We keep getting the same request from small electronics and cable shops that buy from our catalogue: a semi-automatic soldering machine for the bench that makes one joint each time the operator calls for it. Both hands will be holding the work, so starting a joint can't need a hand. I expect 300 a year. It should sell at about €1,900, so parts and labour need to stay under €800.

It has to carry our 150 W high-frequency station (120 wide, 172 deep, 124 high) and that station's handpiece, which has an 18 mm round grip. It uses 1 mm flux-cored wire from 500 g reels, 62 across and 58 wide with a 20 bore. Customers have 220 V and 4 to 6 bar of air; keep the draw to 190 W. It gets 600 x 600 mm of bench under a shelf at 600 mm, and one person must be able to lift it, so 20 kg at most. Leave 40 mm under the raised tip for loading. Down and up together should take no more than 2 s, and the wire should feed at 40 mm/s or more. Some joints need the iron leaning by up to 15 degrees. The tip needs cleaning between joints without anyone wiping it, times and lengths are set at the machine, and a worn handpiece is swapped without opening the case.

Safety: the tip may never press with more than 10 N, even with a finger under it. On a power cut or an emergency stop the hot tip must come off the work, and nothing may restart by itself. The outer panels must be earthed. We have mills, lathes, a laser, a press brake, printers and a welding bench, and suppliers for moulding, casting, extrusion, grinding, hardening, coating and circuit boards.

## Design

**What the 10 N limit does to the machine**

Most of the brief is ordinary bench-machine work. Two lines shape the head: the tip may press with 10 N at most, and it must leave the work when power goes. The load case is therefore 10 N upward at the tip, anywhere in the stroke. The stroke is 50 mm, so that 40 mm of loading room is left with some to spare.

**Air or a motor for the stroke**

A stepper with a 2 mm lead screw would need 1,200 rpm to move 40 mm down and up in 2 s. Such a screw locks itself, so a power cut would leave the hot tip on the joint. An air cylinder with a spring-return valve goes up when the current stops. Customers have air already, and a cylinder needs no drive or encoder, which helps the €800.

I choose a compact through-rod cylinder, 25 bore and 10 rod. Its area is π/4 x (25² − 10²) = 412 mm², which gives 165 N at 4 bar and 247 N at 6 bar. That lifts the head easily and is far too much to press with. Regulating it down doesn't work: at 0.5 bar, the bottom of a common regulator's range, it still pushes with 21 N.

**A rod that lifts but can't push**

So the head hangs on the rod. A coupling under the rod carries a 6 x 70 shoulder screw, which passes through a lug on the head's carriage. The washer under the screw's head lifts the lug. On the way down the lug can slide 52 mm up the screw, 2 mm more than the stroke, so the cylinder never reaches the tip.

What presses is the head's weight, estimated at 0.43 kg or 4.2 N, and a soft spring of about 0.07 N/mm, wound from 0.55 wire. The spring is 70 long free and 65.4 fitted. With the whole stroke taken up it gives 54.6 x 0.068 = 3.7 N, so the tip presses with 7.9 N. With 0.6 wire and 0.0975 N/mm it would be 9.5 N, which leaves only 0.5 N for the spring's tolerance.

The screw has 1.2 mm of side play each way in the lug, so that cylinder and rail needn't line up exactly. The carriage runs on a 12 mm miniature rail. The tip is 121.5 mm in front of the rail and, with the iron set fully left, 88 mm to its left, so 10 N makes 1.5 N m. Taken over half the block's 32 mm that is about 94 N, against a rating of 3.72 kN.

The upper rod carries a threaded stop sleeve that lands on a urethane bumper. One turn changes the depth by 1.25 mm, and a nut locks it.

The sleeve closes on the bumper with the cylinder's full force, up to 247 N, so a fixed cover keeps fingers out. It is an acetal tube with a bore of 21 round the 18 mm sleeve, and two M5 screws hold it on the cylinder's top. It stands 59 high: the raised sleeve's lower end, at 55, stays inside, and the flats for the spanner stay above the rim.

**Why the solder stays on the roof**

A feeder on the head would have the shortest wire path. But its motor alone weighs 280 g, which would add 2.7 N to the tip and break the limit; reel and solder weigh another 525 g. Feeder and reel therefore stand on the cabinet roof, and a PTFE tube takes the wire to a needle on the head.

A NEMA 17 stepper turns a 12 mm knurled wheel directly. One turn feeds 37.7 mm, so 80 rpm gives 50 mm/s. A sprung lever presses a 10 mm bearing on the wire. The spring is squeezed by 1.7 mm at about 4.65 N/mm, which is 7.9 N; the lever turns that into 7.9 x 34/20 = 13 N. The motor's 0.17 N m is 28 N at the wheel's rim, so the wire slips before the motor stalls.

**Leaning the iron and following it with the work**

The handpiece is squeezed between a clamp and a cap, which tilt on an 8 mm pin 124 mm above the tip. At 15 degrees the tip moves 124 x sin 15° = 32 mm aside and 4 mm up. The slotted link brings it back by up to 15 mm and the work fixture follows by up to 22 mm, 37 mm in all. The work rest rises by 20 mm. The needle has its own height, swivel, pitch and reach. All of these are plain pins and slots locked by one or two screws, since they are set once per job.

**Base, post and cabinet**

The base is a 12 mm aluminium plate, 400 x 393, of about 5.0 kg. In steel it would weigh 14.6 kg and take the machine past 20 kg. It is thick enough for threads and for blind dowel holes.

The slide stands on its own milled post beside the cabinet. Post and cabinet have dowels in the base, and a small tab ties the post to the cabinet just above half its height. The welded cabinet can't be as exact as the plate, so its M4 screws pass through 7 mm holes.

A moulded or cast housing would need tools paid for by 300 machines a year. Cabinet and wing are 1.5 mm steel, laser-cut, bent, welded and powder-coated. The moving head is milled aluminium, to keep it light, with stainless pins. The station stands in an open bay under a strap; its face stays in reach.

**Controls, mains and the stop**

Station, handpiece, 2.8 inch touchscreen, cylinder, rail, stepper, valves, 24 V supply, fan, lamp and pedal are bought. Mains enters through a fused, switched inlet and goes by a finger-safe terminal block to the supply and, through a two-pole relay, to the station. Cabinet, base, rear cover and wing lid each have an earth core of their own.

The stop button breaks both poles of the 24 V. Stepper, heater relay and valves drop out, but the air stays on and lifts the tip. Venting it would let the head sink onto the work. After release the outputs wait for a touch on the screen.

The iron's cable is in two lengths. One runs from the station's face back through the bay to a socket in the left wall; the handpiece plugs in there from outside. Air from a copper tube blows across the raised tip into a cup.

**Building and opening it**

The station is strapped to the base first, because the cabinet is lowered over it, fitted out, and screwed from below. The slide is built on the bench and set on its dowels. Arm, needle, iron, fixture and cup follow, then cables and air tubes. For service the rear cover comes off with enough cord to set it aside, and the wing's lid gives access to the controller.

**Check against the brief**

- Hands free: met, by the pedal.
- Bench and height: met. About 485 wide with the lamp swung out to the left, 470 deep with the leads behind, and 513 high with the rod up.
- Mass: met by estimate, 17 kg; to be weighed.
- Station, handpiece, wire and reel: met. The bay is 136 x 127 for the station's 120 x 124, the clamp is bored 18 and the wire guides 1.6, and the reel has 0.5 mm each side.
- Power: 150 W for the station and 24 V x 0.9 A = 22 W, with losses about 190 W. No reserve; to be tested.
- Air, 4 to 6 bar: met, 165 N at the lower end.
- Loading room: met, 50 mm with the rest at its lowest, and the same at 15 degrees, where tip and rest both go up 4 mm.
- Stroke time: 50/40 + 50/150 = 1.6 s at the intended throttle settings; to be tested.
- Wire speed: 50 mm/s by calculation; to be tested.
- Lean: met, with 37 mm of travel for 32. Much steeper joints need a fixture of their own.
- Tip force: 4.2 + 3.7 = 7.9 N at worst by calculation, before rail friction and cable drag. That leaves 2.1 N for them and for the spring's tolerance. The landing is estimated at 9 N with the throttle at 40 mm/s. Both to be tested.
- Tip off the work at a stop or power cut: met while there is air, missed when it fails. The head then sinks under its own weight. A spring on the rod must lift it; its force has to be worked out from the weights, the seals' friction and the suction under the piston when the air line is shut.
- No restart: to be tested with the controller's software.
- Earthed panels: met by layout; resistance to be tested.
- Tip cleaning: to be tested.
- Settings at the machine: by touchscreen; to be tested with the controller's software.
- Handpiece swap: met; its plug, cable tie and two clamp screws are all outside the case.
- 300 a year: not shown. It takes no moulds or casting patterns, but the hours per machine have to be worked out.
- Cost: not costed. Parts and labour must be added up against the €800 before release. Air lift, bent sheet, hand settings and bought units serve it.

Two weak spots remain. When the work stops the head, the rod runs on: its coupling dips into the arm's channel on the way down, and the washer closes on the lug on the way up, each with the cylinder's full force, up to 247 N. Both gaps are open, and a cover must keep fingers out. And the feeder runs open loop, so a slipping wire gives a poor joint without a warning. It needs a sensor that sees the wire move, which the model doesn't have yet.

The lifting spring and the cover for coupling and lug aren't in the model that follows yet, and both hold up the release. To be tested are both covers with a test finger, the lift with the air shut off and the tip down, and the tip's force over the stroke.

design.py (build123d, millimetres) builds the pieces and their assembly, and ends with product, the parts list, where each made piece names the folder of its shop programs. Its other words: bodies: what moves as one, the first standing still; joins: how the copies of a body hold; joints: a tree, each at 0 in the pose drawn; stops: copies that meet at the end of a range; couples: gears, screws, belts and cables; springs: their two ends; cables: drawn only; order: each copy with the way it comes from, and how far; show: about six seconds of the product at work; beside: lies by the product; yearly: how many are made in a year; spec: the ratings, loads, sizes and flows of such a product; turn: leaves its place by turning; drives: what moves each axis; tools: tool points with their payload. Part 1 of 4:

FILE: design.py
"""Semi-automatic soldering machine: one iron on an air slide, a stepper wire feeder, and a cabinet with station and touchscreen."""

from collections import namedtuple
from math import asin, atan2, cos, degrees, hypot, radians, sin, tan

from build123d import *


X, Y, Z = Vector(1, 0, 0), Vector(0, 1, 0), Vector(0, 0, 1)
BOTH = (-1, 1)
CUT = Mode.SUBTRACT
PITCH = {3: 0.5, 4: 0.7, 5: 0.8, 6: 1, 8: 1.25}  # ISO metric coarse
CLEAR = {3: 3.4, 4: 4.5, 5: 5.5, 6: 6.6}  # ISO 273 medium
CLINCH_HOLE = {3: 4.2, 4: 5.4}
LEAD_IN = 0.3  # chamfer of the reamed bores
PORT, PORT_PITCH = 9.728, 0.907  # G1/8

# A machined hole: it enters at "at" from the side "way"; sink is a counterbore (diameter, depth).
Bore = namedtuple("Bore", "kind d at way depth through sink")


def holes(kind, d, places, way, depth, through=True, sink=None):
    return [Bore(kind, d, Vector(at), way, depth, through, sink) for at in places]


def grid(dx, dy, z=0):
    return [Vector(i * dx / 2, j * dy / 2, z) for i in BOTH for j in BOTH]


def on(at, way, x=None):
    """The place at a point, with its z along way."""
    return Plane(origin=at, z_dir=way, x_dir=x).location


# ---------------------------------------------------------------- Sizes

# Base
BASE_W, BASE_FRONT, BASE_BACK, BASE_T, BASE_CLIP, BASE_EDGE = 400, -200, 193, 12, 38, 2
FOOT_H, FOOT_SEAT = 12, 3.4  # rubber feet
FEET = [(i * 170, y) for i in BOTH for y in (-166, 160)]
TABLE = FOOT_H + BASE_T
DOWEL_D, DOWEL_L = 5, 16  # half their length stands out of the base and locates cabinet and post

# Cabinet, from its lower front left corner
SHEET = 1.5  # thickness, and inside radius of the bends
BEND, FLANGE = 2 * SHEET, 18
FLANGE_HOLE = 11  # screws from the outside of a flange's wall
CABINET = Vector(7, -41, TABLE)
CAB_W, CAB_D, CAB_H, KNEE, SLOPE_RUN = 192, 233, 273, 151, 97
CAB_BACK = CAB_D - SHEET
BAY_W, BAY_H = 136, 127
SLOPE_UP = Vector(0, SLOPE_RUN, CAB_H - KNEE).normalized()
PANEL = Plane(origin=Vector(94, 0, KNEE) + SLOPE_UP * 92, x_dir=X, z_dir=X.cross(SLOPE_UP))  # middle of the screen
WINDOW, SCREEN, SCREEN_STUDS = (60, 45), (70, 54), (82, 54)
GASKET_T, GASKET_SQUEEZED = 1.5, 1
OVERLAY, OVERLAY_T, OVERLAY_DROP, OVERLAY_WINDOW = 120, 0.3, 7.5, (68, 53)
VENT = Vector(CAB_W, 111, 145)
VENT_RINGS, VENT_SLOT, VENT_BRIDGE = (14.5, 23.5, 32.5, 41.5), 4.5, 4
FAN_PITCH, FAN_T = 71.5, 25  # 80 mm fan
CAB_FEET_Y, CAB_FEET_HOLE, WIDE_WASHER_T = (25, 205), 7, 1.6  # screws from below, which float 1.5 each way to meet the welded cabinet
CAB_DOWELS_Y, CAB_DOWEL_HOLE, CAB_DOWEL_SLOT = (45, 185), 5.3, 8  # a hole and a slot in the left side's foot
COVER_Z = (22, 132, 242)  # rear cover and all on it
INLET, INLET_CUT, INLET_SCREWS = Vector(85, CAB_D, 211), (27.5, 47.5), 40  # IEC 60320 C14
SOCKET, SOCKET_HOLE = Vector(120, CAB_D, 30), 12.2  # GX12
IRON_SOCKET, IRON_SOCKET_HOLE, IRON_SOCKET_L = Vector(SHEET, 72, 165), 16.2, 11.5  # GX16: the handpiece plugs in outside the cabinet
GROMMET, SIGNAL_WAY, MAINS_WAY = 14, Vector(0, 141, 228), Vector(0, 191, 238)  # cable ways
ROOF_WAY = Vector(32, 217, CAB_H)
EARTH, COVER_EARTH = Vector(0, 216, 218), Vector(45, CAB_D, 160)  # earth studs
MAINS_BLOCK, MAINS_BLOCK_SIZE, MAINS_BLOCK_SCREWS = Vector(SHEET, 191, 160), (48, 30, 18), 58
MAINS_POLES, POLE_PITCH, CLAMP_PITCH, CLAMP_Z = ("L", "N", "PE", "PE2"), 12, 5, 11  # the two earth poles are bridged
RELAY, RELAY_SIZE, RELAY_SCREWS, RELAY_POLES, RELAY_WIRE_Z = Vector(SHEET, 201, 81), (50, 34, 47), 60, 22, 40
EAR_T, CORD_D, CORE_D = 3, 6, 2.2  # cords of 3 x 0.75 mm2, H05VV-F

# Wing, from the lower front left corner of its leg
WING = Vector(-199, CABINET.Y + SLOPE_RUN, TABLE)
WING_W, WING_D, WING_FLOOR, LEG_FLANGE = CABINET.X - WING.X, CAB_D - SLOPE_RUN, 172, 11
WING_TOP = CAB_H - SHEET
LID_SCREWS = [(x, y) for x in (17, WING_W - 17) for y in (10, WING_D - 10)]
LEG_FEET_Y = (20, WING_D - 20)  # screws from below
FLOOR_WAY, FLOOR_TIE = Vector(113, 15, WING_FLOOR), Vector(113, SHEET, WING_FLOOR + 22)  # grommet and the tie that relieves its leads
WING_TABS, WING_TAB_W, TAB_PLAY = (35, WING_D - 35), 12, 0.3  # they locate wing, leg and cabinet for welding
LID_EARTH = Vector(110, 105, WING_TOP)  # earth stud
STOP, STOP_HOLE, STOP_KEY = Vector(60, 36, CAB_H), 22.3, (3.2, 13)  # emergency stop on the lid's front, in a keyed hole to IEC 60947-5-1
LIFT_VALVE, VALVE_W, VALVE_HOLES = Vector(SHEET, 62, 48), 18, [(-8, -9), (8, -9)]
BLOW_VALVE, BLOW_VALVE_HOLES = Vector(SHEET, 98, 116), [(-9, -8), (9, 8)]
REGULATOR, REGULATOR_SCREWS = Vector(75, WING_D, 215), 34
SUPPLY, SUPPLY_SIZE, SUPPLY_HOLES = Vector(54, 75, WING_FLOOR + SHEET), (99, 82, 30), (74, 62)
SUPPLY_STEP, SUPPLY_SCREW_IN, TERMINAL_PITCH = 17, 2, 9.5
SUPPLY_TERMINALS = {name: Vector(41, -33.25 + TERMINAL_PITCH * k, 19.5) for k, name in enumerate(("+", "-", "PE", "N", "L"))}

# Controller board
BOARD, BOARD_SIZE, BOARD_T, BOARD_HOLES = Vector(161, WING_D / 2, WING_FLOOR + 10), (68, 96), 1.6, (59, 87)
XH_PITCH, XH_HOLE, XH_H = 2.5, 1, 9.8  # JST XH
HEADERS = {  # reference: poles, x, y, angle; 24 V has two poles, a switch three, the motor four and the screen five, so that no plug fits where it would burn
    "J1": (2, -28, -18, 90),  # 24 V in
    "J2": (4, 27, 18, 90),  # feed motor
    "J3": (5, 27, 0, 90),  # touchscreen
    "J4": (2, -17, -41, 0),  # lift valve
    "J5": (2, -6, -41, 0),  # blow valve
    "J6": (3, 27, -15, 90),  # pedal
    "J7": (3, 5, -41, 0),  # reed switch
    "J8": (2, 27, -27, 90),  # fan
    "J9": (2, 16, -41, 0),  # lamp
    "J11": (2, 27, 33, 90),  # heater relay
}

# Soldering station, from the middle of its lower front edge
STATION, STATION_W, STATION_D, STATION_H = Vector(104, -33, TABLE), 116, 169, 117
STATION_SOCKET, STATION_MAINS = Vector(35, 0, 35), Vector(-25, STATION_D, 80)
BASE_EARTH, LUG_SHEET, TOOTHED_T, EARTH_BARREL = (102, -34), 0.5, 0.5, 4  # the lug under this screw
STATION_FEET_X, STATION_FEET_Y, STATION_FOOT_D = 42, (22, STATION_D - 20), 14
STATION_STOP_Y = STATION_FEET_Y[1] - STATION_FOOT_D / 2 - 3.6  # two screw heads before the rear feet, which the strap keeps down, take a pull on the plug
PAD_T, PAD_SQUEEZED = 4, 2.8  # two foam pads under the strap
STRAP_Y, STRAP_W, STRAP_H, STRAP_FOOT, STRAP_SCREWS = 155, 20, STATION_H + PAD_SQUEEZED, 16, 138

# Slide, from the cylinder's axis
SLIDE = Vector(-35, -15, 0)
STROKE, DOWN_SPEED = 50, 40  # mm and mm/s
FLOAT = STROKE + 2  # longer than the stroke: the rod lifts the head, and can never push it onto the work or a finger
POST, POST_T, POST_W, POST_H, POST_SCREWS = Vector(-6, SLIDE.Y, TABLE), 12, 40, 263, 24
POST_DOWELS = 9
TAB_Z, TAB_W, TAB_HOLE = 167, 12, 5.5
RAIL_Z, RAIL_L, RAIL_PITCH, BLOCK_H, BLOCK_HOLES = 211, 150, 25, 13, 20  # MGN12H; it runs up to the cylinder plate, so that the block can't be lifted off it
RAIL_HOLES = [(k - 2.5) * RAIL_PITCH for k in range(6)]
PLATE_T, PLATE_Z = 12, TABLE + POST_H
CYL_W, CYL_L, CYL_HOLES, CYL_Z, CYL_PORTS = 40, 84, 26, PLATE_Z + PLATE_T, (8, 76)  # compact cylinder of 25 bore
ROD_D, ROD_LOW, ROD_TOP = 10, 242, 463
BUMPER_H, SLEEVE_D, SLEEVE_L, SLEEVE_BORE, SLEEVE_THREAD, SLEEVE_AF, SLEEVE_FLATS = 5, 18, 64, 10.5, 14, 16, 9
SLEEVE_Z = CYL_Z + CYL_L + BUMPER_H
GUARD_D, GUARD_BORE, GUARD_T, GUARD_EAR = 25, 21, 5, 10  # tube round the sleeve, with two ears that leave the sensor grooves open
GUARD_H = BUMPER_H + SLEEVE_L - SLEEVE_FLATS - 1  # covers the raised sleeve's lower end, and leaves its flats free when it is down
COUPLING_D, COUPLING_L, COUPLING_STUD, COUPLING_AF, COUPLING_FLATS, LOCK_NUT_H = 12, 16, 14, 11, 7, 3
STUD_NECK, STUD_RELIEF = 4.6, 2  # thread relief of the M6 studs
COUPLING_Z = ROD_LOW - LOCK_NUT_H - STUD_RELIEF - COUPLING_L
FLOAT_PIN_D, FLOAT_PIN_L, FLOAT_HEAD, FLOAT_WASHER_T = 6, 70, 4.5, 1.6  # shoulder screw
SIDE_FLOAT = 1.2  # each way between pin and lug: more than the screw holes from rail to rod can stray
LUG_T, LUG_FLOOR, LUG_SCREWS, LUG_Z = 5, 3, 31, COUPLING_Z - FLOAT_PIN_L + FLOAT_WASHER_T  # lug under the carriage
LUG_H, LUG_CUP_D, LUG_SEAT_D = COUPLING_Z - FLOAT - LUG_Z, 13.8, 10.4  # the spring's cup, whose rim ends the float
# 0.07 N/mm: with the head's 4.2 N the tip presses 4.6 N on a board, 5.6 N on a finger, and 8 N when the work takes up the whole stroke.
FLOAT_SPRING = {"wire": 0.55, "outer": 10, "active_coils": 14, "free_length": 70, "fitted_length": round(COUPLING_Z - LUG_Z - LUG_FLOOR, 1)}
CARRIAGE_Z, CARRIAGE_T, CARRIAGE_TOP, ARM_GROOVE = 180, 10, 20, 1
CARRIAGE_LOW = LUG_Z + LUG_T - CARRIAGE_Z
CHANNEL = 14  # through carriage plate and arm, for spring and coupling

# Head
ARM_T, ARM_W, ARM_SCREWS = 14, 12, 26
ARM = SLIDE + Vector(ARM_GROOVE, 0, CARRIAGE_Z - ARM_T / 2)
ARM_TOP = ARM.Z + ARM_T
ARM_OUTLINE = [(0, POST_W / 2), (-ARM_W, POST_W / 2), (-ARM_W, -47, 15), (-44, -47, 10), (-44, -96, 12), (0, -96, 1)]
IRON, IRON_D, TIP_Z = Vector(-85, -136.5, 199), 18, 69  # on the iron's axis, level with the top of its clamp
REACH = (-15, 10)
LINK, LINK_T, LINK_BOSS_H, LINK_SCREWS, LINK_SLOT_W = Vector(IRON.X, -93, ARM_TOP), 4, 14, (17, 31), 4.2
CLAMP_W, CLAMP_T, CLAMP_BACK, CLAMP_FRONT, CLAMP_GAP, CLAMP_SCREWS = 40, 15, 20.5, 14, 0.8, 28
LINK_FRONT = IRON.Y + CLAMP_BACK - LINK.Y
LINK_OUTLINE = [(-12, LINK_FRONT), (12, LINK_FRONT), (12, -9, 7), (51, -9, 8), (51, 9, 8), (-12, 9, 6)]
LINK_BOSS = [(-12, LINK_FRONT), (12, LINK_FRONT), (12, -6, 3), (-12, -6, 3)]
TILT_Z, TILT_D, TILT_IN, TILT_PRESSED, TILT_SCREW = 193, 8, 13, 9, 7  # tilt pin
TILT_GROOVE = (6.5, TILT_SCREW - 2.1, TILT_SCREW + 2.1)
TILT_RANGE, TILT_STOP_R, TILT_STOP_ANGLE, TILT_STOP_D, TILT_TRACK = 90, 7.5, 30, 2.5, (3, 3)  # dowel, captive in an arc (width, depth)
NEEDLE_POST, NEEDLE_POST_D, NEEDLE_POST_L = Vector(-50, -72, ARM.Z), 8, 62
SWIVEL = Vector(NEEDLE_POST.X, NEEDLE_POST.Y, 120)
SWIVEL_W, SWIVEL_BACK, SWIVEL_FRONT, PIN_OFFSET, NEEDLE_OFFSET = 12, -9, 16, 8.5, 10
PIN_D, PIN_HEAD_D, PIN_HEAD_L, NEEDLE_D = 5, 8, 10.5, 3
PIN_GROOVE = (3.8, -SWIVEL_W / 2 - 1.6, -SWIVEL_W / 2 + 1.6)
LOCK_SCREW_L = 8  # the screws that lock tilt and needle bear with their tips, while head and thread run-out stand clear
AIM = Vector(IRON.X, IRON.Y, TIP_Z + 8) - SWIVEL  # the needle points at the tinned end of the tip
SWIVEL_ANGLE = degrees(atan2(AIM.Y, AIM.X) - asin(NEEDLE_OFFSET / hypot(AIM.X, AIM.Y)))
NEEDLE_DIP, NEEDLE_L, NEEDLE_SHANK, NEEDLE_TAIL = 35, 68, 34, 10
FERRULE_D, FERRULE_L, FERRULE_START, FERRULE_SEAT = 7, 15, 6, 8  # the PTFE tube is screwed into M4 threads at both its ends

# Fixture, from the front left corner of its plate
FIXTURE, FIXTURE_W, FIXTURE_D, FIXTURE_T = Vector(-91, -136, TABLE), 46, 52, 3
REST_X, REST_W, REST_L, REST_H = 1.5, 9, 59, TIP_Z - TABLE  # at its lowest the rest just meets the tip, so the thinnest work lifts the float
REST_RISE, REST_SCREWS_Z, REST_FOOT = 20, (24.5, 30.5), 0.5  # slotted leg behind the upright
UPRIGHT_H = REST_H - 2 * FIXTURE_T
FIXTURE_SLOT, FIXTURE_SCREW_X, FIXTURE_SCREWS_Y = (8, 37), 30, (10, 40)
FIXTURE_ROW = [(FIXTURE.X + FIXTURE_SCREW_X, FIXTURE.Y + FIXTURE_SCREWS_Y[0] + 6 * k) for k in range(-3, 6)]
TILTED_ROW = [(-22, FIXTURE.Y + FIXTURE_SCREWS_Y[0] + 15 * k) for k in range(3)]
SPARE_HOLES = [(39, -112), (-89, -49), (-81, -32)]

# Dross cup and blow tube, from the lower front left corner of their stand
STAND, STAND_T, STAND_W, STAND_FOOT, STAND_KNEE, STAND_H = Vector(-160, -57, TABLE), 2, 51, 27, 60, 100
STAND_SCREWS = [(10, 20), (STAND_W - 10, 20)]
CUP_LEAN, CUP_D, CUP_H, CUP_T, CUP_R = 25, 58, 22, 0.8, 13
CUP_UP = Vector(0, sin(radians(CUP_LEAN)), cos(radians(CUP_LEAN)))
CUP_SEAT = Plane(origin=Vector(48, 0, STAND_KNEE) + CUP_UP * 12, x_dir=X, z_dir=X.cross(CUP_UP))
BLOW_BLOCK, BLOW_W, BLOW_LOW, BLOW_TOP, BLOW_SCREWS = Vector(9, 0, 76), 16, -15, 24, (-11, 11)
BLOW_D, BLOW_WALL, BLOW_R, BLOW_IN = 4, 0.8, 8, 8
BLOW_START = STAND + BLOW_BLOCK - Y * (BLOW_W - BLOW_IN)
RAISED_TIP = Vector(IRON.X, IRON.Y, TIP_Z + STROKE + 3)
BLOW_BACK = (RAISED_TIP - STAND - CUP_SEAT.origin - CUP_SEAT.z_dir * CUP_H).normalized()  # from the cup's mouth past the raised tip
BLOW_PATH = [Vector(), Y * -24, RAISED_TIP + BLOW_BACK * 70 - BLOW_START, RAISED_TIP + BLOW_BACK * 8 - BLOW_START]

# Wire feeder, from the motor's axis on the underside of the deck
ROOF = TABLE + CAB_H
PILLAR_D, PILLAR_L = 6, 42
FEEDER = Vector(39, 132, ROOF + PILLAR_L)
PILLARS = [(-20, -29), (10, -29), (-20, 26), (20, 26)]
DECK_T, DECK_W, DECK_FRONT, DECK_BACK, DECK_H = 2, 60, -34, 32, 23
MOTOR_W, MOTOR_L, MOTOR_HOLES, MOTOR_PILOT, SHAFT_D, SHAFT_FLAT = 42.3, 40, 31, 22, 5, 2  # NEMA 17
WHEEL_D, WHEEL_Z, WHEEL_L, WHEEL_SCREW, WHEEL_GROOVE, WHEEL_NECK = 12, 5, 18, 14.5, (10, 11.1), 10.4
KNURL = (4, WHEEL_GROOVE[0])
WIRE_D, IDLER_D, IDLER_W = 1, 10, 4  # 623 bearing
TRACK_W, TRACK_DEPTH, WIRE_SINK = 0.7, 0.2, 0.16  # the wire rides on the knurled edges of a groove
WIRE = Vector(0, WIRE_SINK - (WHEEL_D + WIRE_D) / 2, 12.5)
WIRE_TRACK = (WHEEL_D - 2 * TRACK_DEPTH, WIRE.Z - WHEEL_Z - TRACK_W / 2, WIRE.Z - WHEEL_Z + TRACK_W / 2)
IDLER = Vector(0, WIRE.Y - (WIRE_D + IDLER_D) / 2, WIRE.Z - IDLER_W / 2)
LEVER_T, SHIM_T, PIVOT_L, PIVOT_D, SPACER_D, SPACER_T = 5.9, 0.5, 10, 4, 8, 1.95
LEVER_Z = IDLER.Z - SHIM_T - LEVER_T
PIVOT = Vector(20, -23, DECK_T)
LEVER_FRONT = -20
LEVER_OUTLINE = [(24.5, -27.5, 4), (24.5, -18.5, 4), (8, -14, 7), (4, -7.5, 3), (-4, -7.5, 3), (-8, -13, 7), (-24, -13, 2), (-24, LEVER_FRONT + 0.5, 2), (-18, LEVER_FRONT),
                 (8, LEVER_FRONT, 7), (16, -27.5, 4)]
THUMB_PIN, THUMB_PIN_L = Vector(-20.5, -16.5, LEVER_Z + LEVER_T), 16  # stands clear above block and guide; a finger draws it forward with 15 N
SPRING_X, SPRING_Z, SPRING_SEAT = -14, LEVER_Z + LEVER_T / 2, 2  # pinch spring
PINCH_SPRING = {"wire": 0.6, "outer": 4, "active_coils": 7, "free_length": 12.2, "fitted_length": 10.5}
SPRING_BLOCK_W, SPRING_BLOCK_D, SPRING_BLOCK_H, SPRING_BLOCK_SCREWS = 20, 12, 16, 12
GUIDE_D, GUIDE_L, GUIDE_CONE, GUIDE_TIP, GUIDE_STUD, GUIDE_BORE = 8, 20, 8, 3.2, 14, 1.6
INLET_NUT_D, INLET_NUT_L, TUBE_NUT_D, TUBE_NUT_L, TUBE_D = 12, 16, 10, 28, 4

# Reel stand, from the middle of its underside
REEL_STAND, REEL_BASE = Vector(147, 122, ROOF), (85, 75, 9)
CHEEK_W, CHEEK_SPAN, CHEEK_H, CHEEK_FOOT, CHEEK_SCREWS = 63, 62, 76, 22, (44, 36)
AXLE, AXLE_D, AXLE_BARREL, AXLE_END, AXLE_PLAY = Vector(-2, 0, 42), 6, 19.6, 4, 0.2  # barrel for the reel's 20 bore
AXLE_L = CHEEK_SPAN - 2 * SHEET - 0.6
REEL_D, REEL_W, REEL_BORE = 62, 58, 20

# Lamp and pedal
LAMP, LAMP_L, NECK_STUD = Vector(-180, WING.Y, 240), 33, 7
LAMP_NECK = [(-2, -18, 28), (-6, -31, 58), (-11, -51, 84), (-18, -74, 96), (-24, -97, 91), (-26, -114, 73), (-27, -124, 53)]
LAMP_HEAD = Plane(origin=LAMP_NECK[-1], z_dir=(-61, -27, -94), x_dir=(-27, 61, 0))
LAMP_HEAD_L, LAMP_HEAD_W = 114, 27
NECK_ENDS = [(LAMP_NECK[0], -Z), (LAMP_NECK[-1], LAMP_HEAD.z_dir)]  # M6 studs
MAGNET_D, MAGNET_T = 30, 5
PEDAL, PEDAL_PIN, PEDAL_TRAVEL = Location((260, -104, 0), (0, 0, -3)), Vector(0, -32, 9), 4


# ---------------------------------------------------------------- Machined holes

def flat(at, z):
    return (at.X, at.Y, z)


def on_track(angle):
    return X.rotate(Axis.Y, -angle) * TILT_STOP_R


CABINET_BOLTS = [CABINET + Vector(x, y) for x in (FLANGE_HOLE, CAB_W - FLANGE_HOLE) for y in CAB_FEET_Y] + [WING + Vector(FLANGE_HOLE, y) for y in LEG_FEET_Y]
STRAP_BOLTS = [STATION + Vector(i * STRAP_SCREWS / 2, STRAP_Y) for i in BOTH]
POST_BOLTS = [POST + Y * (i * POST_SCREWS / 2) for i in BOTH]
STAND_BOLTS = [STAND + Vector(at) for at in STAND_SCREWS]
STATION_STOPS = [STATION + Vector(i * STATION_FEET_X, STATION_STOP_Y) for i in BOTH]
DOWELS = [CABINET + Vector(FLANGE_HOLE, y) for y in CAB_DOWELS_Y] + [POST + Y * (i * POST_DOWELS / 2) for i in BOTH]
BASE_HOLES = (holes("tap", 5, [(*at, BASE_T) for at in FEET], Z, BASE_T)
              + holes("tap", 4, [(*at, BASE_T) for at in FIXTURE_ROW + TILTED_ROW + SPARE_HOLES + [BASE_EARTH]], Z, BASE_T)
              + holes("tap", 4, [flat(at, BASE_T) for at in STRAP_BOLTS + STAND_BOLTS + STATION_STOPS], Z, BASE_T)
              + holes("ream", DOWEL_D - 0.02, [flat(at, BASE_T) for at in DOWELS], Z, DOWEL_L / 2 + 1, False)
              + holes("drill", CAB_FEET_HOLE, [flat(at, BASE_T) for at in CABINET_BOLTS], Z, BASE_T)
              + holes("drill", CLEAR[6], [flat(at, BASE_T) for at in POST_BOLTS], Z, BASE_T))
POST_HOLES = (holes("tap", 3, [(-POST_T / 2, 0, RAIL_Z + z - TABLE) for z in RAIL_HOLES], -X, POST_T)
              + holes("tap", 6, [(0, i * POST_SCREWS / 2, 0) for i in BOTH], -Z, 16, False)
              + holes("ream", DOWEL_D + 0.03, [(0, i * POST_DOWELS / 2, 0) for i in BOTH], -Z, DOWEL_L / 2 + 1.5, False)
              + holes("tap", 5, [(0, i * POST_SCREWS / 2, POST_H) for i in BOTH], Z, 12, False)
              + holes("tap", 4, [(0, -POST_W / 2, TAB_Z - TABLE)], -Y, 10, False))
PLATE_SINK = (9.5, 5.5)
PLATE_HOLES = (holes("drill", CLEAR[5], [(POST.X - SLIDE.X, i * POST_SCREWS / 2, PLATE_T) for i in BOTH], Z, PLATE_T, sink=PLATE_SINK)
               + holes("drill", CLEAR[5], grid(CYL_HOLES, CYL_HOLES), -Z, PLATE_T, sink=PLATE_SINK)
               + holes("drill", 16, [(0, 0, 0)], -Z, PLATE_T))
HEAD_SLOT_W, HEAD_SLOT_DEPTH = 6, 5  # the heads of the block's screws lie in two slots across the channel
CARRIAGE_HOLES = (holes("drill", CLEAR[3], [(0, at.X, at.Y) for at in grid(BLOCK_HOLES, BLOCK_HOLES)], -X, CARRIAGE_T)
                  + holes("tap", 4, [(ARM_GROOVE, i * ARM_SCREWS / 2, 0) for i in BOTH], -X, CARRIAGE_T - ARM_GROOVE)
                  + holes("tap", 3, [(CARRIAGE_T / 2, i * LUG_SCREWS / 2, CARRIAGE_LOW) for i in BOTH], -Z, 7, False))
LUG_HOLES = (holes("drill", CLEAR[3], [(CARRIAGE_T / 2, i * LUG_SCREWS / 2, 0) for i in BOTH], -Z, LUG_T)
             + holes("drill", FLOAT_PIN_D + 2 * SIDE_FLOAT, [(0, 0, LUG_H)], Z, LUG_H, sink=(LUG_SEAT_D, LUG_H - LUG_FLOOR)))
ARM_HOLES = (holes("drill", CLEAR[4], [(-ARM_W, i * ARM_SCREWS / 2, ARM_T / 2) for i in BOTH], -X, ARM_W)
             + holes("tap", 4, [flat(LINK + X * x - ARM, ARM_T) for x in LINK_SCREWS], Z, ARM_T)
             + holes("drill", CLEAR[4], [flat(NEEDLE_POST - ARM, ARM_T)], Z, ARM_T))
TILT_STOP = on_track(TILT_STOP_ANGLE)
LINK_HOLES = (holes("ream", TILT_D + 0.03, [(0, LINK_FRONT, TILT_Z - LINK.Z)], -Y, TILT_IN + 1, False)
              + holes("ream", TILT_STOP_D - 0.02, [Vector(0, LINK_FRONT, TILT_Z - LINK.Z) + TILT_STOP], -Y, 8.5, False)
              + holes("tap", 4, [(0, LINK_FRONT + TILT_SCREW, LINK_BOSS_H)], Z, 6))
CLAMP_HOLES = (holes("tap", 4, [(i * CLAMP_SCREWS / 2, CLAMP_GAP / 2, -CLAMP_T / 2) for i in BOTH], -Y, 12, False)
               + holes("ream", TILT_D - 0.03, [(0, CLAMP_BACK, TILT_Z - IRON.Z)], Y, 13))
CAP_SINK = (7.5, 4)
CAP_HOLES = holes("drill", CLEAR[4], [(i * CLAMP_SCREWS / 2, -CLAMP_FRONT, -CLAMP_T / 2) for i in BOTH], -Y, CLAMP_FRONT, sink=CAP_SINK)
SWIVEL_HOLES = (holes("ream", NEEDLE_POST_D, [(0, 0, SWIVEL_W / 2)], Z, SWIVEL_W) + holes("ream", PIN_D, [(PIN_OFFSET, SWIVEL_W / 2, 0)], Y, SWIVEL_W)
                + holes("tap", 3, [(SWIVEL_BACK, 0, 0)], -X, 6) + holes("tap", 3, [(SWIVEL_FRONT, 0, 0)], X, 6))
PIN_HOLES = holes("drill", NEEDLE_D + 0.1, [(PIN_HEAD_D / 2, 0, NEEDLE_OFFSET - SWIVEL_W / 2)], X, PIN_HEAD_D) + holes("tap", 3, [(0, 0, PIN_HEAD_L)], Z, 6.5, False)
FERRULE_HOLES = holes("tap", 3, [(0, 0, 0)], -Z, FERRULE_L - FERRULE_SEAT) + holes("tap", TUBE_D, [(0, 0, FERRULE_L)], Z, FERRULE_SEAT, False)
NEEDLE_POST_HOLES = holes("tap", 4, [(0, 0, 0)], Z, 8, False)
BLOW_HOLES = (holes("tap", 5, [(0, 0, 0)], Y, 5.5, False) + holes("drill", BLOW_D + 0.1, [(0, -BLOW_W, 0)], -Y, BLOW_W)
              + holes("tap", 3, [(0, 0, z) for z in BLOW_SCREWS], Y, 8, False))
FIXTURE_HOLES = holes("tap", 3, [(REST_X + REST_W / 2, FIXTURE_D, z) for z in REST_SCREWS_Z], Y, FIXTURE_T)
SLEEVE_HOLES = holes("drill", SLEEVE_BORE, [(0, 0, 0)], -Z, SLEEVE_L - SLEEVE_THREAD, False) + holes("tap", 8, [(0, 0, SLEEVE_L)], Z, SLEEVE_THREAD)
GUARD_HOLES = holes("drill", CLEAR[5], grid(CYL_HOLES, CYL_HOLES, GUARD_T)[::3], Z, GUARD_T)
COUPLING_HOLES = holes("tap", 5, [(0, 0, 0)], -Z, 11, False)
PILLAR_HOLES = holes("tap", 3, [(0, 0, PILLAR_L)], Z, 9, False) + holes("tap", 3, [(0, 0, 0)], -Z, 9, False)
SPACER_HOLES = holes("drill", PIVOT_D + 0.1, [(0, 0, SPACER_T)], Z, SPACER_T)
WHEEL_HOLES = holes("ream", SHAFT_D + 0.02, [(0, 0, 0)], -Z, WHEEL_L) + holes("tap", 3, [(0, WHEEL_D / 2, WHEEL_SCREW)], Y, 4.5)
LEVER_HOLES = (holes("ream", PIVOT_D + 0.03, [flat(PIVOT, LEVER_T)], Z, LEVER_T) + holes("tap", 3, [flat(IDLER, LEVER_T), flat(THUMB_PIN, LEVER_T)], Z, LEVER_T)
               + holes("flat", 4.2, [(SPRING_X, LEVER_FRONT, LEVER_T / 2)], -Y, SPRING_SEAT, False))
BLOCK_FOOT = Vector(PILLARS[0]) + X * SPRING_BLOCK_SCREWS
SPRING_BLOCK_HOLES = (holes("drill", CLEAR[3], [(-SPRING_BLOCK_SCREWS / 2, BLOCK_FOOT.Y - DECK_FRONT, SPRING_BLOCK_H)], Z, SPRING_BLOCK_H)
                      + holes("tap", 3, [(SPRING_BLOCK_SCREWS / 2, BLOCK_FOOT.Y - DECK_FRONT, 0)], -Z, 8, False)
                      + holes("tap", 5, [(0, 0, SPRING_Z - DECK_T)], -Y, SPRING_BLOCK_D))
GUIDE_HOLES = holes("drill", 2.5, [(0, 0, -GUIDE_STUD)], -Z, 25, False) + holes("drill", GUIDE_BORE, [(0, 0, GUIDE_L)], Z, 10)
INLET_NUT_HOLES = holes("tap", 6, [(0, 0, 0)], -Z, INLET_NUT_L)
TUBE_NUT_HOLES = holes("tap", 6, [(0, 0, 0)], -Z, 14, False) + holes("tap", TUBE_D, [(0, 0, TUBE_NUT_L)], Z, 11)
REEL_BASE_HOLES = holes("drill", CLEAR[4], grid(*CHEEK_SCREWS, REEL_BASE[2]), Z, REEL_BASE[2])


# ---------------------------------------------------------------- Features

def block(x0, x1, y0, y1, z0, z1, mode=Mode.ADD):
    with Locations(((x0 + x1) / 2, (y0 + y1) / 2, (z0 + z1) / 2)):
        Box(abs(x1 - x0), abs(y1 - y0), abs(z1 - z0), mode=mode)


def peg(d, at, way, length, mode=Mode.ADD):
    with Locations(on(at, way)):
        Cylinder(d / 2, length, align=(Align.CENTER, Align.CENTER, Align.MIN), mode=mode)


def pierce(d, places, way):
    """Round holes through a sheet."""
    with Locations(*[on(at, way) for at in places]):
        Cylinder(d / 2, 5, mode=CUT)


def outline(corners):
    """A face through corners (x, y), or (x, y, radius) where rounded."""
    with BuildSketch() as sketch:
        Polygon(*[corner[:2] for corner in corners], align=None)
        for x, y, *radius in corners:
            if radius:
                fillet(sketch.vertices().sort_by_distance((x, y, 0))[0], radius[0])
    return sketch.sketch


def prism(plane, corners, start, end, mode=Mode.ADD):
    extrude(plane.offset(start) * outline(corners), end - start, dir=plane.z_dir, mode=mode)


def turned(corners, mode=Mode.ADD):
    """Revolves corners (radius, z) about z."""
    revolve(Plane.XZ * outline(corners), Axis.Z, mode=mode)


def groove(neck, z0, z1):
    turned([(neck / 2, z0), (neck, z0), (neck, z1), (neck / 2, z1)], CUT)


def hexagon(flats, z0, z1, mode=Mode.ADD):
    r = flats / 2 / cos(radians(30))
    prism(Plane.XY, [(r * cos(radians(a)), r * sin(radians(a))) for a in range(0, 360, 60)], z0, z1, mode)


def bent(points, t=SHEET):
    """The section of a bent sheet that lies to the left of the points; the inside radius is one thickness."""
    path = [Vector(point) for point in points]
    ways = [(b - a).normalized() for a, b in zip(path, path[1:])]
    near, far = [], []
    for point, before, after in zip(path, ways[:1] + ways, ways + ways[-1:]):
        other = point + Z.cross(before + after) * (t / (1 + before.dot(after)))
        turn = before.cross(after).Z
        radii = ((), ()) if abs(turn) < 1e-6 else ((2 * t,), (t,)) if turn > 0 else ((t,), (2 * t,))
        near.append((point.X, point.Y, *radii[0]))
        far.append((other.X, other.Y, *radii[1]))
    return near + far[::-1]


def drill_size(hole):
    return {"tap": hole.d - PITCH.get(hole.d, 0), "ream": round(2 * hole.d) / 2 - 0.15}.get(hole.kind, hole.d)


def drill_depth(hole):
    """A blind thread is drilled three pitches deeper than it is tapped."""
    return hole.depth + (3 * PITCH[hole.d] if hole.kind == "tap" and not hole.through else 0)


def machine(bores):
    for hole in bores:
        peg(hole.d, hole.at, -hole.way, hole.depth, CUT)
        if hole.sink:
            peg(hole.sink[0], hole.at, -hole.way, hole.sink[1], CUT)
        if hole.kind == "ream":
            with Locations(on(hole.at, -hole.way)):
                Cone(hole.d / 2 + LEAD_IN, 0, hole.d / 2 + LEAD_IN, align=(Align.CENTER, Align.CENTER, Align.MIN), mode=CUT)
        if not hole.through and hole.kind != "flat":
            r = drill_size(hole) / 2
            peg(2 * r, hole.at, -hole.way, drill_depth(hole), CUT)
            with Locations(on(hole.at - hole.way * drill_depth(hole), -hole.way)):
                Cone(r, 0, r / tan(radians(59)), align=(Align.CENTER, Align.CENTER, Align.MIN), mode=CUT)


# ---------------------------------------------------------------- Base, cabinet and wing

def make_base_plate():
    x = BASE_W / 2
    with BuildPart() as base:
        prism(Plane.XY, [(BASE_CLIP - x, BASE_FRONT, 4), (x - BASE_CLIP, BASE_FRONT, 4), (x, BASE_FRONT + BASE_CLIP, 4), (x, BASE_BACK, 4), (-x, BASE_BACK, 4), (-x, BASE_FRONT + BASE_CLIP, 4)], 0, BASE_T)
        fillet(base.edges().group_by(Axis.Z)[-1], BASE_EDGE)
        machine(BASE_HOLES)
    return base.part


SHELL_SECTION = bent([(CAB_BACK, CAB_H - 16), (CAB_BACK, CAB_H), (SLOPE_RUN, CAB_H), (0, KNEE), (0, 0)])


def make_cabinet_shell():
    """Front, slope and roof in one sheet."""
    with BuildPart() as shell:
        prism(Plane.YZ, SHELL_SECTION, 0, CAB_W)
        block((CAB_W - BAY_W) / 2, (CAB_W + BAY_W) / 2, 0, SHEET, 0, BAY_H, CUT)
        with BuildSketch(PANEL):
            RectangleRounded(*WINDOW, 1)
            with GridLocations(*SCREEN_STUDS, 2, 2):
                Circle(CLINCH_HOLE[3] / 2)
        extrude(amount=-SHEET, mode=CUT)
        pierce(CLEAR[3], [flat(FEEDER + Vector(at) - CABINET, CAB_H) for at in PILLARS], Z)
        pierce(CLEAR[4], [flat(REEL_STAND + hole.at - CABINET, CAB_H) for hole in REEL_BASE_HOLES], Z)
        pierce(GROMMET, [ROOF_WAY], Z)
    return shell.part


def cabinet_side(inward):
    """A side wall that lies inside the shell, with a foot flange and a rear flange; its outer face is x = 0."""
    prism(Plane.YZ, [(SHEET, BEND), (CAB_BACK - BEND, BEND), (CAB_BACK - BEND, CAB_H - SHEET), SHELL_SECTION[7], SHELL_SECTION[6]], 0, inward * SHEET)
    prism(Plane.XZ, bent([(0, 2 * BEND), (0, 0), (inward * FLANGE, 0)][::inward]), -SHEET, 2 * BEND - CAB_BACK)
    prism(Plane.XY, bent([(inward * FLANGE, CAB_BACK), (0, CAB_BACK), (0, CAB_BACK - 2 * BEND)][::inward]), 2 * BEND, CAB_H - FLANGE)
    pierce(CLINCH_HOLE[4], [(inward * FLANGE_HOLE, y, 0) for y in CAB_FEET_Y], Z)
    pierce(CLINCH_HOLE[3], [(inward * FLANGE_HOLE, CAB_BACK, z) for z in COVER_Z], Y)


def tab_slots(front):
    """For the tabs of the wing's floor, in a wall at x = 0; the wing's front is at y = front."""
    with Locations(*[(SHEET / 2, front + y, WING_FLOOR + SHEET / 2) for y in WING_TABS]):
        Box(SHEET, WING_TAB_W + TAB_PLAY, SHEET + TAB_PLAY, mode=CUT)


WALL_BOLTS = [MAINS_BLOCK + Y * (i * MAINS_BLOCK_SCREWS / 2) for i in BOTH] + [RELAY + Z * (i * RELAY_SCREWS / 2) for i in BOTH]


def make_left_side():
    with BuildPart() as side:
        cabinet_side(1)
        pierce(GROMMET, [SIGNAL_WAY, MAINS_WAY], X)
        pierce(IRON_SOCKET_HOLE, [IRON_SOCKET], X)
        pierce(4, [EARTH], X)
        pierce(CLINCH_HOLE[4], WALL_BOLTS, X)
        tab_slots(SLOPE_RUN)
        with BuildSketch():
            with Locations((FLANGE_HOLE, CAB_DOWELS_Y[0])):
                Circle(CAB_DOWEL_HOLE / 2)
            with Locations((FLANGE_HOLE, CAB_DOWELS_Y[1])):
                SlotOverall(CAB_DOWEL_SLOT, CAB_DOWEL_HOLE, rotation=90)
        extrude(amount=SHEET, mode=CUT)
    return side.part


def make_right_side():
    with BuildPart() as side:
        cabinet_side(-1)
        with BuildSketch(Plane(origin=(0, VENT.Y, VENT.Z), x_dir=Y, z_dir=X)):
            for r in VENT_RINGS[::-1]:
                Circle(r + VENT_SLOT / 2)
                Circle(r - VENT_SLOT / 2, mode=CUT)
            for angle in (0, 90):
                Rectangle(100, VENT_BRIDGE, rotation=angle, mode=CUT)
            with GridLocations(FAN_PITCH, FAN_PITCH, 2, 2):
                Circle(2)
        extrude(amount=-SHEET, mode=CUT)
    return side.part


COVER_SCREWS = [Vector(x, CAB_D, z) for x in (FLANGE_HOLE, CAB_W - FLANGE_HOLE) for z in COVER_Z]
INLET_BOLTS = [INLET + X * (i * INLET_SCREWS / 2) for i in BOTH]


def make_rear_cover():
    with BuildPart() as cover:
        with BuildSketch(Plane.XZ):
            with Locations((CAB_W / 2, CAB_H / 2)):
                RectangleRounded(CAB_W, CAB_H - 2, 2)
            with Locations((INLET.X, INLET.Z)):
                RectangleRounded(*INLET_CUT, 1, mode=CUT)
            with Locations((SOCKET.X, SOCKET.Z)):
                Circle(SOCKET_HOLE / 2, mode=CUT)
            with Locations(*[(at.X, at.Z) for at in COVER_SCREWS + INLET_BOLTS]):
                Circle(CLEAR[3] / 2, mode=CUT)
            with Locations((COVER_EARTH.X, COVER_EARTH.Z)):
                Circle(2, mode=CUT)
            with Locations((CAB_W / 2, 90)), GridLocations(10, 0, 11, 1):  # cooling air comes in here
                SlotOverall(50, 4, rotation=90, mode=CUT)
        extrude(amount=SHEET)
    return cover.part


def make_wing_body():
    with BuildPart() as wing:
        prism(Plane.YZ, bent([(FLANGE, WING_TOP), (0, WING_TOP), (0, WING_FLOOR), (WING_D, WING_FLOOR), (WING_D, WING_TOP), (WING_D - FLANGE, WING_TOP)]), SHEET, WING_W)
        for y in WING_TABS:
            block(0, WING_W + SHEET, y - WING_TAB_W / 2, y + WING_TAB_W / 2, WING_FLOOR, WING_FLOOR + SHEET)
        pierce(CLINCH_HOLE[3], [(*at, WING_TOP) for at in LID_SCREWS] + [flat(BOARD + at, WING_FLOOR) for at in grid(*BOARD_HOLES)], Z)
        pierce(CLEAR[3], [SUPPLY + at for at in grid(*SUPPLY_HOLES)], Z)
        pierce(GROMMET, [FLOOR_WAY], Z)
        pierce(CLINCH_HOLE[4], [REGULATOR + X * (i * REGULATOR_SCREWS / 2) for i in BOTH], Y)
    return wing.part


def make_wing_leg():
    relief = WING_FLOOR - 2
    edge = [(BEND, BEND), (BEND, relief), (BEND + SHEET, relief, 0.8), (BEND + SHEET, WING_FLOOR, 0.8), (0, WING_FLOOR, 1), (0, WING_TOP, 1)]
    with BuildPart() as leg:
        prism(Plane.YZ, [(WING_D - y, *rest) for y, *rest in edge] + edge[::-1], 0, SHEET)
        prism(Plane.XY, bent([(LEG_FLANGE, WING_D), (0, WING_D), (0, 0), (LEG_FLANGE, 0)]), 2 * BEND, relief)
        prism(Plane.XZ, bent([(0, 2 * BEND), (0, 0), (FLANGE, 0)]), -LEG_FLANGE, LEG_FLANGE - WING_D)
        pierce(CLINCH_HOLE[4], [(FLANGE_HOLE, y, 0) for y in LEG_FEET_Y], Z)
        pierce(CLEAR[3], [LIFT_VALVE + Vector(0, -y, x) for x, y in VALVE_HOLES] + [BLOW_VALVE + Vector(0, -y, x) for x, y in BLOW_VALVE_HOLES], X)
        tab_slots(0)
    return leg.part


def make_wing_lid():
    with BuildPart() as lid:
        prism(Plane.XY, [(0, 0, 1), (WING_W - 0.5, 0, 1), (WING_W - 0.5, WING_D, 1), (0, WING_D, 1)], 0, SHEET)
        pierce(CLEAR[3], [(*at, 0) for at in LID_SCREWS], Z)
        pierce(4, [flat(LID_EARTH, 0)], Z)
        pierce(STOP_HOLE, [flat(STOP, 0)], Z)
        block(STOP.X - STOP_KEY[0] / 2, STOP.X + STOP_KEY[0] / 2, STOP.Y, STOP.Y + STOP_KEY[1], 0, SHEET, CUT)
    return lid.part


def make_post_tab():
    """Ties the post to the cabinet; its origin is the screw's axis on the post's front edge."""
    wall = CABINET.X - POST.X
    with BuildPart() as tab:
        prism(Plane.XY, bent([(-7, -SHEET), (wall, -SHEET), (wall, 16)]), -TAB_W / 2, TAB_W / 2)
        fillet(tab.edges().filter_by(Axis.Y).group_by(Axis.X)[0], 4)
        pierce(TAB_HOLE, [(0, 0, 0)], Y)
    return tab.part


def make_station_strap():
    """A hat over the station, with a tab behind it that takes the push on its keys and plug."""
    x, behind = STATION_W / 2 + 1, STATION_D - STRAP_Y
    with BuildPart() as strap:
        prism(Plane.XZ, bent([(-x - STRAP_FOOT, 0), (-x, 0), (-x, STRAP_H), (x, STRAP_H), (x, 0), (x + STRAP_FOOT, 0)]), -STRAP_W / 2, STRAP_W / 2)
        prism(Plane.YZ, bent([(0, STRAP_H), (behind, STRAP_H), (behind, STRAP_H - 12)]), -STRAP_W / 2, STRAP_W / 2)
        pierce(CLEAR[4], [(i * STRAP_SCREWS / 2, 0, 0) for i in BOTH], Z)
    return strap.part


def make_overlay():
    with BuildPart() as overlay:
        with BuildSketch():
            with Locations((0, -OVERLAY_DROP)):
                RectangleRounded(OVERLAY, OVERLAY, 1)
            RectangleRounded(*OVERLAY_WINDOW, 1, mode=CUT)
        extrude(amount=OVERLAY_T)
    return overlay.part


def make_screen_gasket():
    with BuildPart() as gasket:
        with BuildSketch():
            RectangleRounded(*SCREEN, 1)
            RectangleRounded(*WINDOW, 1, mode=CUT)
        extrude(amount=GASKET_T)
    return gasket.part


def header_place(reference):
    _, x, y, angle = HEADERS[reference]
    return Location((x, y, BOARD_T), (0, 0, angle))


def make_controller_board():
    with BuildPart() as board:
        with BuildSketch():
            Rectangle(*BOARD_SIZE)
            with GridLocations(*BOARD_HOLES, 2, 2):
                Circle(1.6, mode=CUT)
            for poles, x, y, angle in HEADERS.values():
                with Locations(Location((x, y), angle)), GridLocations(XH_PITCH, 0, poles, 1):
                    Circle(XH_HOLE / 2, mode=CUT)
        extrude(amount=BOARD_T)
    return board.part


# ---------------------------------------------------------------- Slide and head

def make_post():
    with BuildPart() as post:
        block(-POST_T / 2, POST_T / 2, -POST_W / 2, POST_W / 2, 0, POST_H)
        machine(POST_HOLES)
    return post.part


def make_cylinder_plate():
    with BuildPart() as plate:
        block(-CYL_W / 2, POST.X + POST_T / 2 - SLIDE.X, -POST_W / 2, POST_W / 2, 0, PLATE_T)
        machine(PLATE_HOLES)
    return plate.part


def make_stop_sleeve():
    """Screwed down the upper rod, it lands sooner on the bumper and shortens the stroke."""
    with BuildPart() as sleeve:
        peg(SLEEVE_D, (0, 0, 0), Z, SLEEVE_L)
        chamfer(sleeve.edges().filter_by(GeomType.CIRCLE), 0.5)
        with BuildSketch(Plane.XY.offset(SLEEVE_L)):
            Circle(SLEEVE_D)
            RegularPolygon(SLEEVE_AF / 2, 6, major_radius=False, mode=CUT)
        extrude(amount=-SLEEVE_FLATS, mode=CUT)
        machine(SLEEVE_HOLES)
    return sleeve.part


def make_sleeve_guard():
    """The stop sleeve runs in this tube, so that no finger gets between sleeve and bumper."""
    with BuildPart() as guard:
        with BuildSketch():
            SlotCenterToCenter(hypot(CYL_HOLES, CYL_HOLES), GUARD_EAR, rotation=45)
        extrude(amount=GUARD_T)
        peg(GUARD_D, (0, 0, 0), Z, GUARD_H)
        peg(GUARD_BORE, (0, 0, 0), Z, GUARD_H, CUT)
        machine(GUARD_HOLES)
    return guard.part


def make_rod_coupling():
    r, top = COUPLING_D / 2, COUPLING_L + COUPLING_STUD
    with BuildPart() as coupling:
        turned([(0, 0), (r - LEAD_IN, 0), (r, LEAD_IN), (r, COUPLING_L - 0.5), (r - 0.5, COUPLING_L), (STUD_NECK / 2, COUPLING_L), (STUD_NECK / 2, COUPLING_L + STUD_RELIEF),
                (3, COUPLING_L + STUD_RELIEF), (3, top - 0.7), (2.3, top), (0, top)])
        for i in BOTH:
            block(-r, r, i * COUPLING_AF / 2, i * COUPLING_D, 0, COUPLING_FLATS, CUT)
        machine(COUPLING_HOLES)
    return coupling.part


def coil(spring):
    with BuildPart() as tube:
        peg(spring["outer"], (0, 0, 0), Z, spring["fitted_length"])
        peg(spring["outer"] - 2 * spring["wire"], (0, 0, 0), Z, spring["fitted_length"], CUT)
    return tube.part


def make_float_spring():
    return coil(FLOAT_SPRING)


def make_float_lug():
    """The head rides on this flange, on the float pin's washer; its cup fits the carriage's channel and seats the spring."""
    y = POST_W / 2
    with BuildPart() as lug:
        prism(Plane.XY, [(CARRIAGE_T, -y), (CARRIAGE_T, y), (0, y), (0, 12, 7), (-8, 6, 4), (-8, -6, 4), (0, -12, 7), (0, -y)], 0, LUG_T)
        peg(LUG_CUP_D, (0, 0, 0), Z, LUG_H)
        machine(LUG_HOLES)
    return lug.part


GROOVE_W = ARM_T + 0.1


def make_carriage_plate():
    with BuildPart() as plate:
        block(0, CARRIAGE_T, -POST_W / 2, POST_W / 2, CARRIAGE_LOW, CARRIAGE_TOP)
        block(0, ARM_GROOVE, -POST_W, POST_W, -GROOVE_W / 2, GROOVE_W / 2, CUT)  # keys the arm
        block(0, CHANNEL / 2, -CHANNEL / 2, CHANNEL / 2, CARRIAGE_LOW, CARRIAGE_TOP, CUT)
        with BuildSketch(Plane.YZ), GridLocations(0, BLOCK_HOLES, 1, 2):
            SlotCenterToCenter(BLOCK_HOLES, HEAD_SLOT_W)
        extrude(amount=HEAD_SLOT_DEPTH, mode=CUT)
        machine(CARRIAGE_HOLES)
    return plate.part


def make_arm():
    with BuildPart() as arm:
        prism(Plane.XY, ARM_OUTLINE, 0, ARM_T)
        with BuildSketch():
            SlotCenterToCenter(2 * ARM_GROOVE, CHANNEL)
        extrude(amount=ARM_T, mode=CUT)
        machine(ARM_HOLES)
    return arm.part


LINK_SLOT = (LINK_SCREWS[0] - REACH[1], LINK_SCREWS[1] - REACH[0])


def make_slotted_link():
    with BuildPart() as link:
        prism(Plane.XY, LINK_OUTLINE, 0, LINK_T)
        prism(Plane.XY, LINK_BOSS, LINK_T, LINK_BOSS_H)
        with BuildSketch(), Locations((sum(LINK_SLOT) / 2, 0)):
            SlotCenterToCenter(LINK_SLOT[1] - LINK_SLOT[0], LINK_SLOT_W)
        extrude(amount=LINK_T, mode=CUT)
        machine(LINK_HOLES)
    return link.part


TRACK_PLAY = degrees((TILT_TRACK[0] - TILT_STOP_D) / 2 / TILT_STOP_R)

TRACK_ENDS = (TILT_STOP_ANGLE - TILT_RANGE + TRACK_PLAY, TILT_STOP_ANGLE - TRACK_PLAY)


def make_iron_clamp():
    with BuildPart() as clamp:
        block(-CLAMP_W / 2, CLAMP_W / 2, CLAMP_GAP / 2, CLAMP_BACK, -CLAMP_T, 0)
        peg(IRON_D, (0, 0, 0), -Z, CLAMP_T, CUT)
        with BuildSketch(Plane(origin=(0, CLAMP_BACK, TILT_Z - IRON.Z), x_dir=X, z_dir=-Y)):
            with BuildLine(mode=Mode.PRIVATE):
                arc = CenterArc((0, 0), TILT_STOP_R, TRACK_ENDS[0], TRACK_ENDS[1] - TRACK_ENDS[0])
            SlotArc(arc, TILT_TRACK[0])
        extrude(amount=TILT_TRACK[1], mode=CUT)
        machine(CLAMP_HOLES)
    return clamp.part


def make_tilt_pin():
    """Its knurled end, below z = 0, is pressed into the clamp; the lock screw's tip in the groove keeps it in the link."""
    with BuildPart() as pin:
        peg(TILT_D, (0, 0, -TILT_PRESSED), Z, TILT_PRESSED + TILT_IN)
        chamfer(pin.edges().filter_by(GeomType.CIRCLE), 0.5)
        groove(*TILT_GROOVE)
    return pin.part


def make_clamp_cap():
    with BuildPart() as cap:
        block(-CLAMP_W / 2, CLAMP_W / 2, -CLAMP_FRONT, -CLAMP_GAP / 2, -CLAMP_T, 0)
        peg(IRON_D, (0, 0, 0), -Z, CLAMP_T, CUT)
        machine(CAP_HOLES)
    return cap.part


SLIP = 0.04  # comes off the pins that turn in reamed holes


def make_needle_post():
    with BuildPart() as post:
        peg(NEEDLE_POST_D - SLIP, (0, 0, 0), -Z, NEEDLE_POST_L)
        chamfer(post.edges().filter_by(GeomType.CIRCLE), 0.5)
        machine(NEEDLE_POST_HOLES)
    return post.part


def make_swivel_block():
    with BuildPart() as swivel:
        block(SWIVEL_BACK, SWIVEL_FRONT, -SWIVEL_W / 2, SWIVEL_W / 2, -SWIVEL_W / 2, SWIVEL_W / 2)
        fillet(swivel.edges().filter_by(Axis.Z), 2)
        machine(SWIVEL_HOLES)
    return swivel.part


def make_needle_pin():
    r, head = (PIN_D - SLIP) / 2, PIN_HEAD_D / 2
    with BuildPart() as pin:
        turned([(0, -SWIVEL_W), (r - 0.5, -SWIVEL_W), (r, 0.5 - SWIVEL_W), (r, 0), (head, 0), (head, PIN_HEAD_L - 0.5), (head - 0.5, PIN_HEAD_L), (0, PIN_HEAD_L)])
        groove(*PIN_GROOVE)  # for the lock screw's tip
        machine(PIN_HOLES)
    return pin.part


def make_needle_ferrule():
    return guide_nut(FERRULE_D, FERRULE_L, FERRULE_HOLES, 0.3)


# ---------------------------------------------------------------- Fixture and tip cleaner

def make_fixture():
    """A slotted plate with a narrow upright that carries the work rest."""
    root, side = FIXTURE_D - 2 * FIXTURE_T, REST_X + REST_W
    with BuildPart() as fixture:
        prism(Plane.XY, [(REST_X, 0, 1), (FIXTURE_W, 0, 1), (FIXTURE_W, FIXTURE_D, 1), (side + FIXTURE_T, FIXTURE_D, 1), (side + FIXTURE_T, root - 1, 0.8), (side, root - 1, 0.8),
                         (side, root), (REST_X, root)], 0, FIXTURE_T)
        prism(Plane.YZ, bent([(root - 1, 0), (FIXTURE_D, 0), (FIXTURE_D, UPRIGHT_H)], FIXTURE_T), REST_X, side)
        with BuildSketch(), Locations(*[(sum(FIXTURE_SLOT) / 2, y) for y in FIXTURE_SCREWS_Y]):
            SlotCenterToCenter(FIXTURE_SLOT[1] - FIXTURE_SLOT[0], 4.5)
        extrude(amount=FIXTURE_T, mode=CUT)
        machine(FIXTURE_HOLES)
    return fixture.part


def make_work_rest():
    """It reaches forward over the upright, under the tip; its origin lies on the base, in the middle of the upright's back."""
    low, high = REST_SCREWS_Z[0] - REST_RISE, REST_SCREWS_Z[1]
    with BuildPart() as rest:
        prism(Plane.YZ, bent([(FIXTURE_T, REST_FOOT), (FIXTURE_T, REST_H), (FIXTURE_T - REST_L, REST_H)], FIXTURE_T), -REST_W / 2, REST_W / 2)
        fillet(rest.edges().filter_by(Axis.Z).group_by(Axis.Y)[0], 1)
        with BuildSketch(Plane.XZ), Locations((0, (low + high) / 2)):
            SlotCenterToCenter(high - low, CLEAR[3], rotation=90)
        extrude(amount=-FIXTURE_T, mode=CUT)
    return rest.part


def make_cup_stand():
    """A foot and an upright with two tongues: a straight one for the blow block, a leaning one for the cup."""
    tongue = 2 * BLOW_BLOCK.X
    with BuildPart() as stand:
        prism(Plane.YZ, bent([(0, STAND_KNEE - 5), (0, 0), (STAND_FOOT, 0)], STAND_T), 0, STAND_W)
        block(0, tongue, 0, STAND_T, STAND_KNEE - 5, STAND_H)
        prism(Plane.YZ, bent([(CUP_UP.Y * 6, STAND_KNEE + CUP_UP.Z * 6), (0, STAND_KNEE), (0, STAND_KNEE - 5)], STAND_T), tongue + 16, STAND_W)
        left = tongue + 16 - CUP_SEAT.origin.X
        prism(CUP_SEAT, [(left, -7), (10, -7, 2), (10, 14, 4), (left, 14, 4)], -STAND_T, 0)
        pierce(CLEAR[4], [(*at, 0) for at in STAND_SCREWS], Z)
        pierce(CLEAR[4], [CUP_SEAT.origin], CUP_SEAT.z_dir)
        pierce(12.5, [BLOW_BLOCK], Y)
        pierce(CLEAR[3], [BLOW_BLOCK + Z * z for z in BLOW_SCREWS], Y)
    return stand.part


CUP_INSIDE = [(0, CUP_T), (CUP_D / 2 - CUP_T - 2, CUP_T), (CUP_D / 2 - CUP_T, CUP_H)]


def make_dross_cup():
    rim, corner, middle, outer_middle, outer_corner, outer_rim = bent(CUP_INSIDE[::-1], CUP_T)
    with BuildPart() as cup:
        turned([rim, (*corner[:2], CUP_R), middle, outer_middle, (*outer_corner[:2], CUP_R + CUP_T), outer_rim])
        pierce(CLEAR[4], [(0, 0, 0)], Z)
    return cup.part


def make_blow_block():
    with BuildPart() as holder:
        block(-BLOW_W / 2, BLOW_W / 2, -BLOW_W, 0, BLOW_LOW, BLOW_TOP)
        machine(BLOW_HOLES)
    return holder.part


def make_blow_tube():
    with BuildPart() as tube:
        with BuildLine() as path:
            FilletPolyline(*BLOW_PATH, radius=BLOW_R)
        with BuildSketch(Plane.XZ):
            Circle(BLOW_D / 2)
            Circle(BLOW_D / 2 - BLOW_WALL, mode=CUT)
        sweep(path=path.wire())
    return tube.part


# ---------------------------------------------------------------- Wire feeder and reel stand

def make_feeder_deck():
    x = DECK_W / 2
    with BuildPart() as deck:
        prism(Plane.XZ, bent([(-x, DECK_H), (-x, 0), (x, 0), (x, DECK_H)], DECK_T), -DECK_BACK, -DECK_FRONT)
        fillet(deck.edges().filter_by(Axis.X).group_by(Axis.Z)[-1], 2)
        pierce(MOTOR_PILOT + 0.3, [(0, 0, 0)], Z)
        pierce(CLEAR[3], grid(MOTOR_HOLES, MOTOR_HOLES) + [(*at, 0) for at in PILLARS] + [BLOCK_FOOT], Z)
        pierce(3.1, [flat(PIVOT, 0)], Z)
        pierce(6.2, [WIRE + X * (i * x) for i in BOTH], X)
        pierce(CLEAR[3], [(i * x, y, DECK_H - 6) for i in BOTH for y in (DECK_FRONT + 7, DECK_BACK - 7)], X)
    return deck.part


def make_pillar():
    with BuildPart() as pillar:
        peg(PILLAR_D, (0, 0, 0), Z, PILLAR_L)
        chamfer(pillar.edges().filter_by(GeomType.CIRCLE), 0.3)
        machine(PILLAR_HOLES)
    return pillar.part


def make_feed_wheel():
    """A knurled band with a track for the wire, and above it a hub for the set screw."""
    with BuildPart() as wheel:
        peg(WHEEL_D, (0, 0, 0), Z, WHEEL_L)
        chamfer(wheel.edges().filter_by(GeomType.CIRCLE), 0.5)
        groove(WHEEL_NECK, *WHEEL_GROOVE)
        groove(*WIRE_TRACK)
        machine(WHEEL_HOLES)
    return wheel.part


def make_pinch_lever():
    with BuildPart() as lever:
        prism(Plane.XY, LEVER_OUTLINE, 0, LEVER_T)
        machine(LEVER_HOLES)
    return lever.part


def make_lever_spacer():
    with BuildPart() as spacer:
        peg(SPACER_D, (0, 0, 0), Z, SPACER_T)
        machine(SPACER_HOLES)
    return spacer.part


def make_spring_block():
    with BuildPart() as holder:
        block(-SPRING_BLOCK_W / 2, SPRING_BLOCK_W / 2, 0, SPRING_BLOCK_D, 0, SPRING_BLOCK_H)
        fillet(holder.edges().filter_by(Axis.Z), 1)
        machine(SPRING_BLOCK_HOLES)
    return holder.part


def make_pinch_spring():
    return coil(PINCH_SPRING)
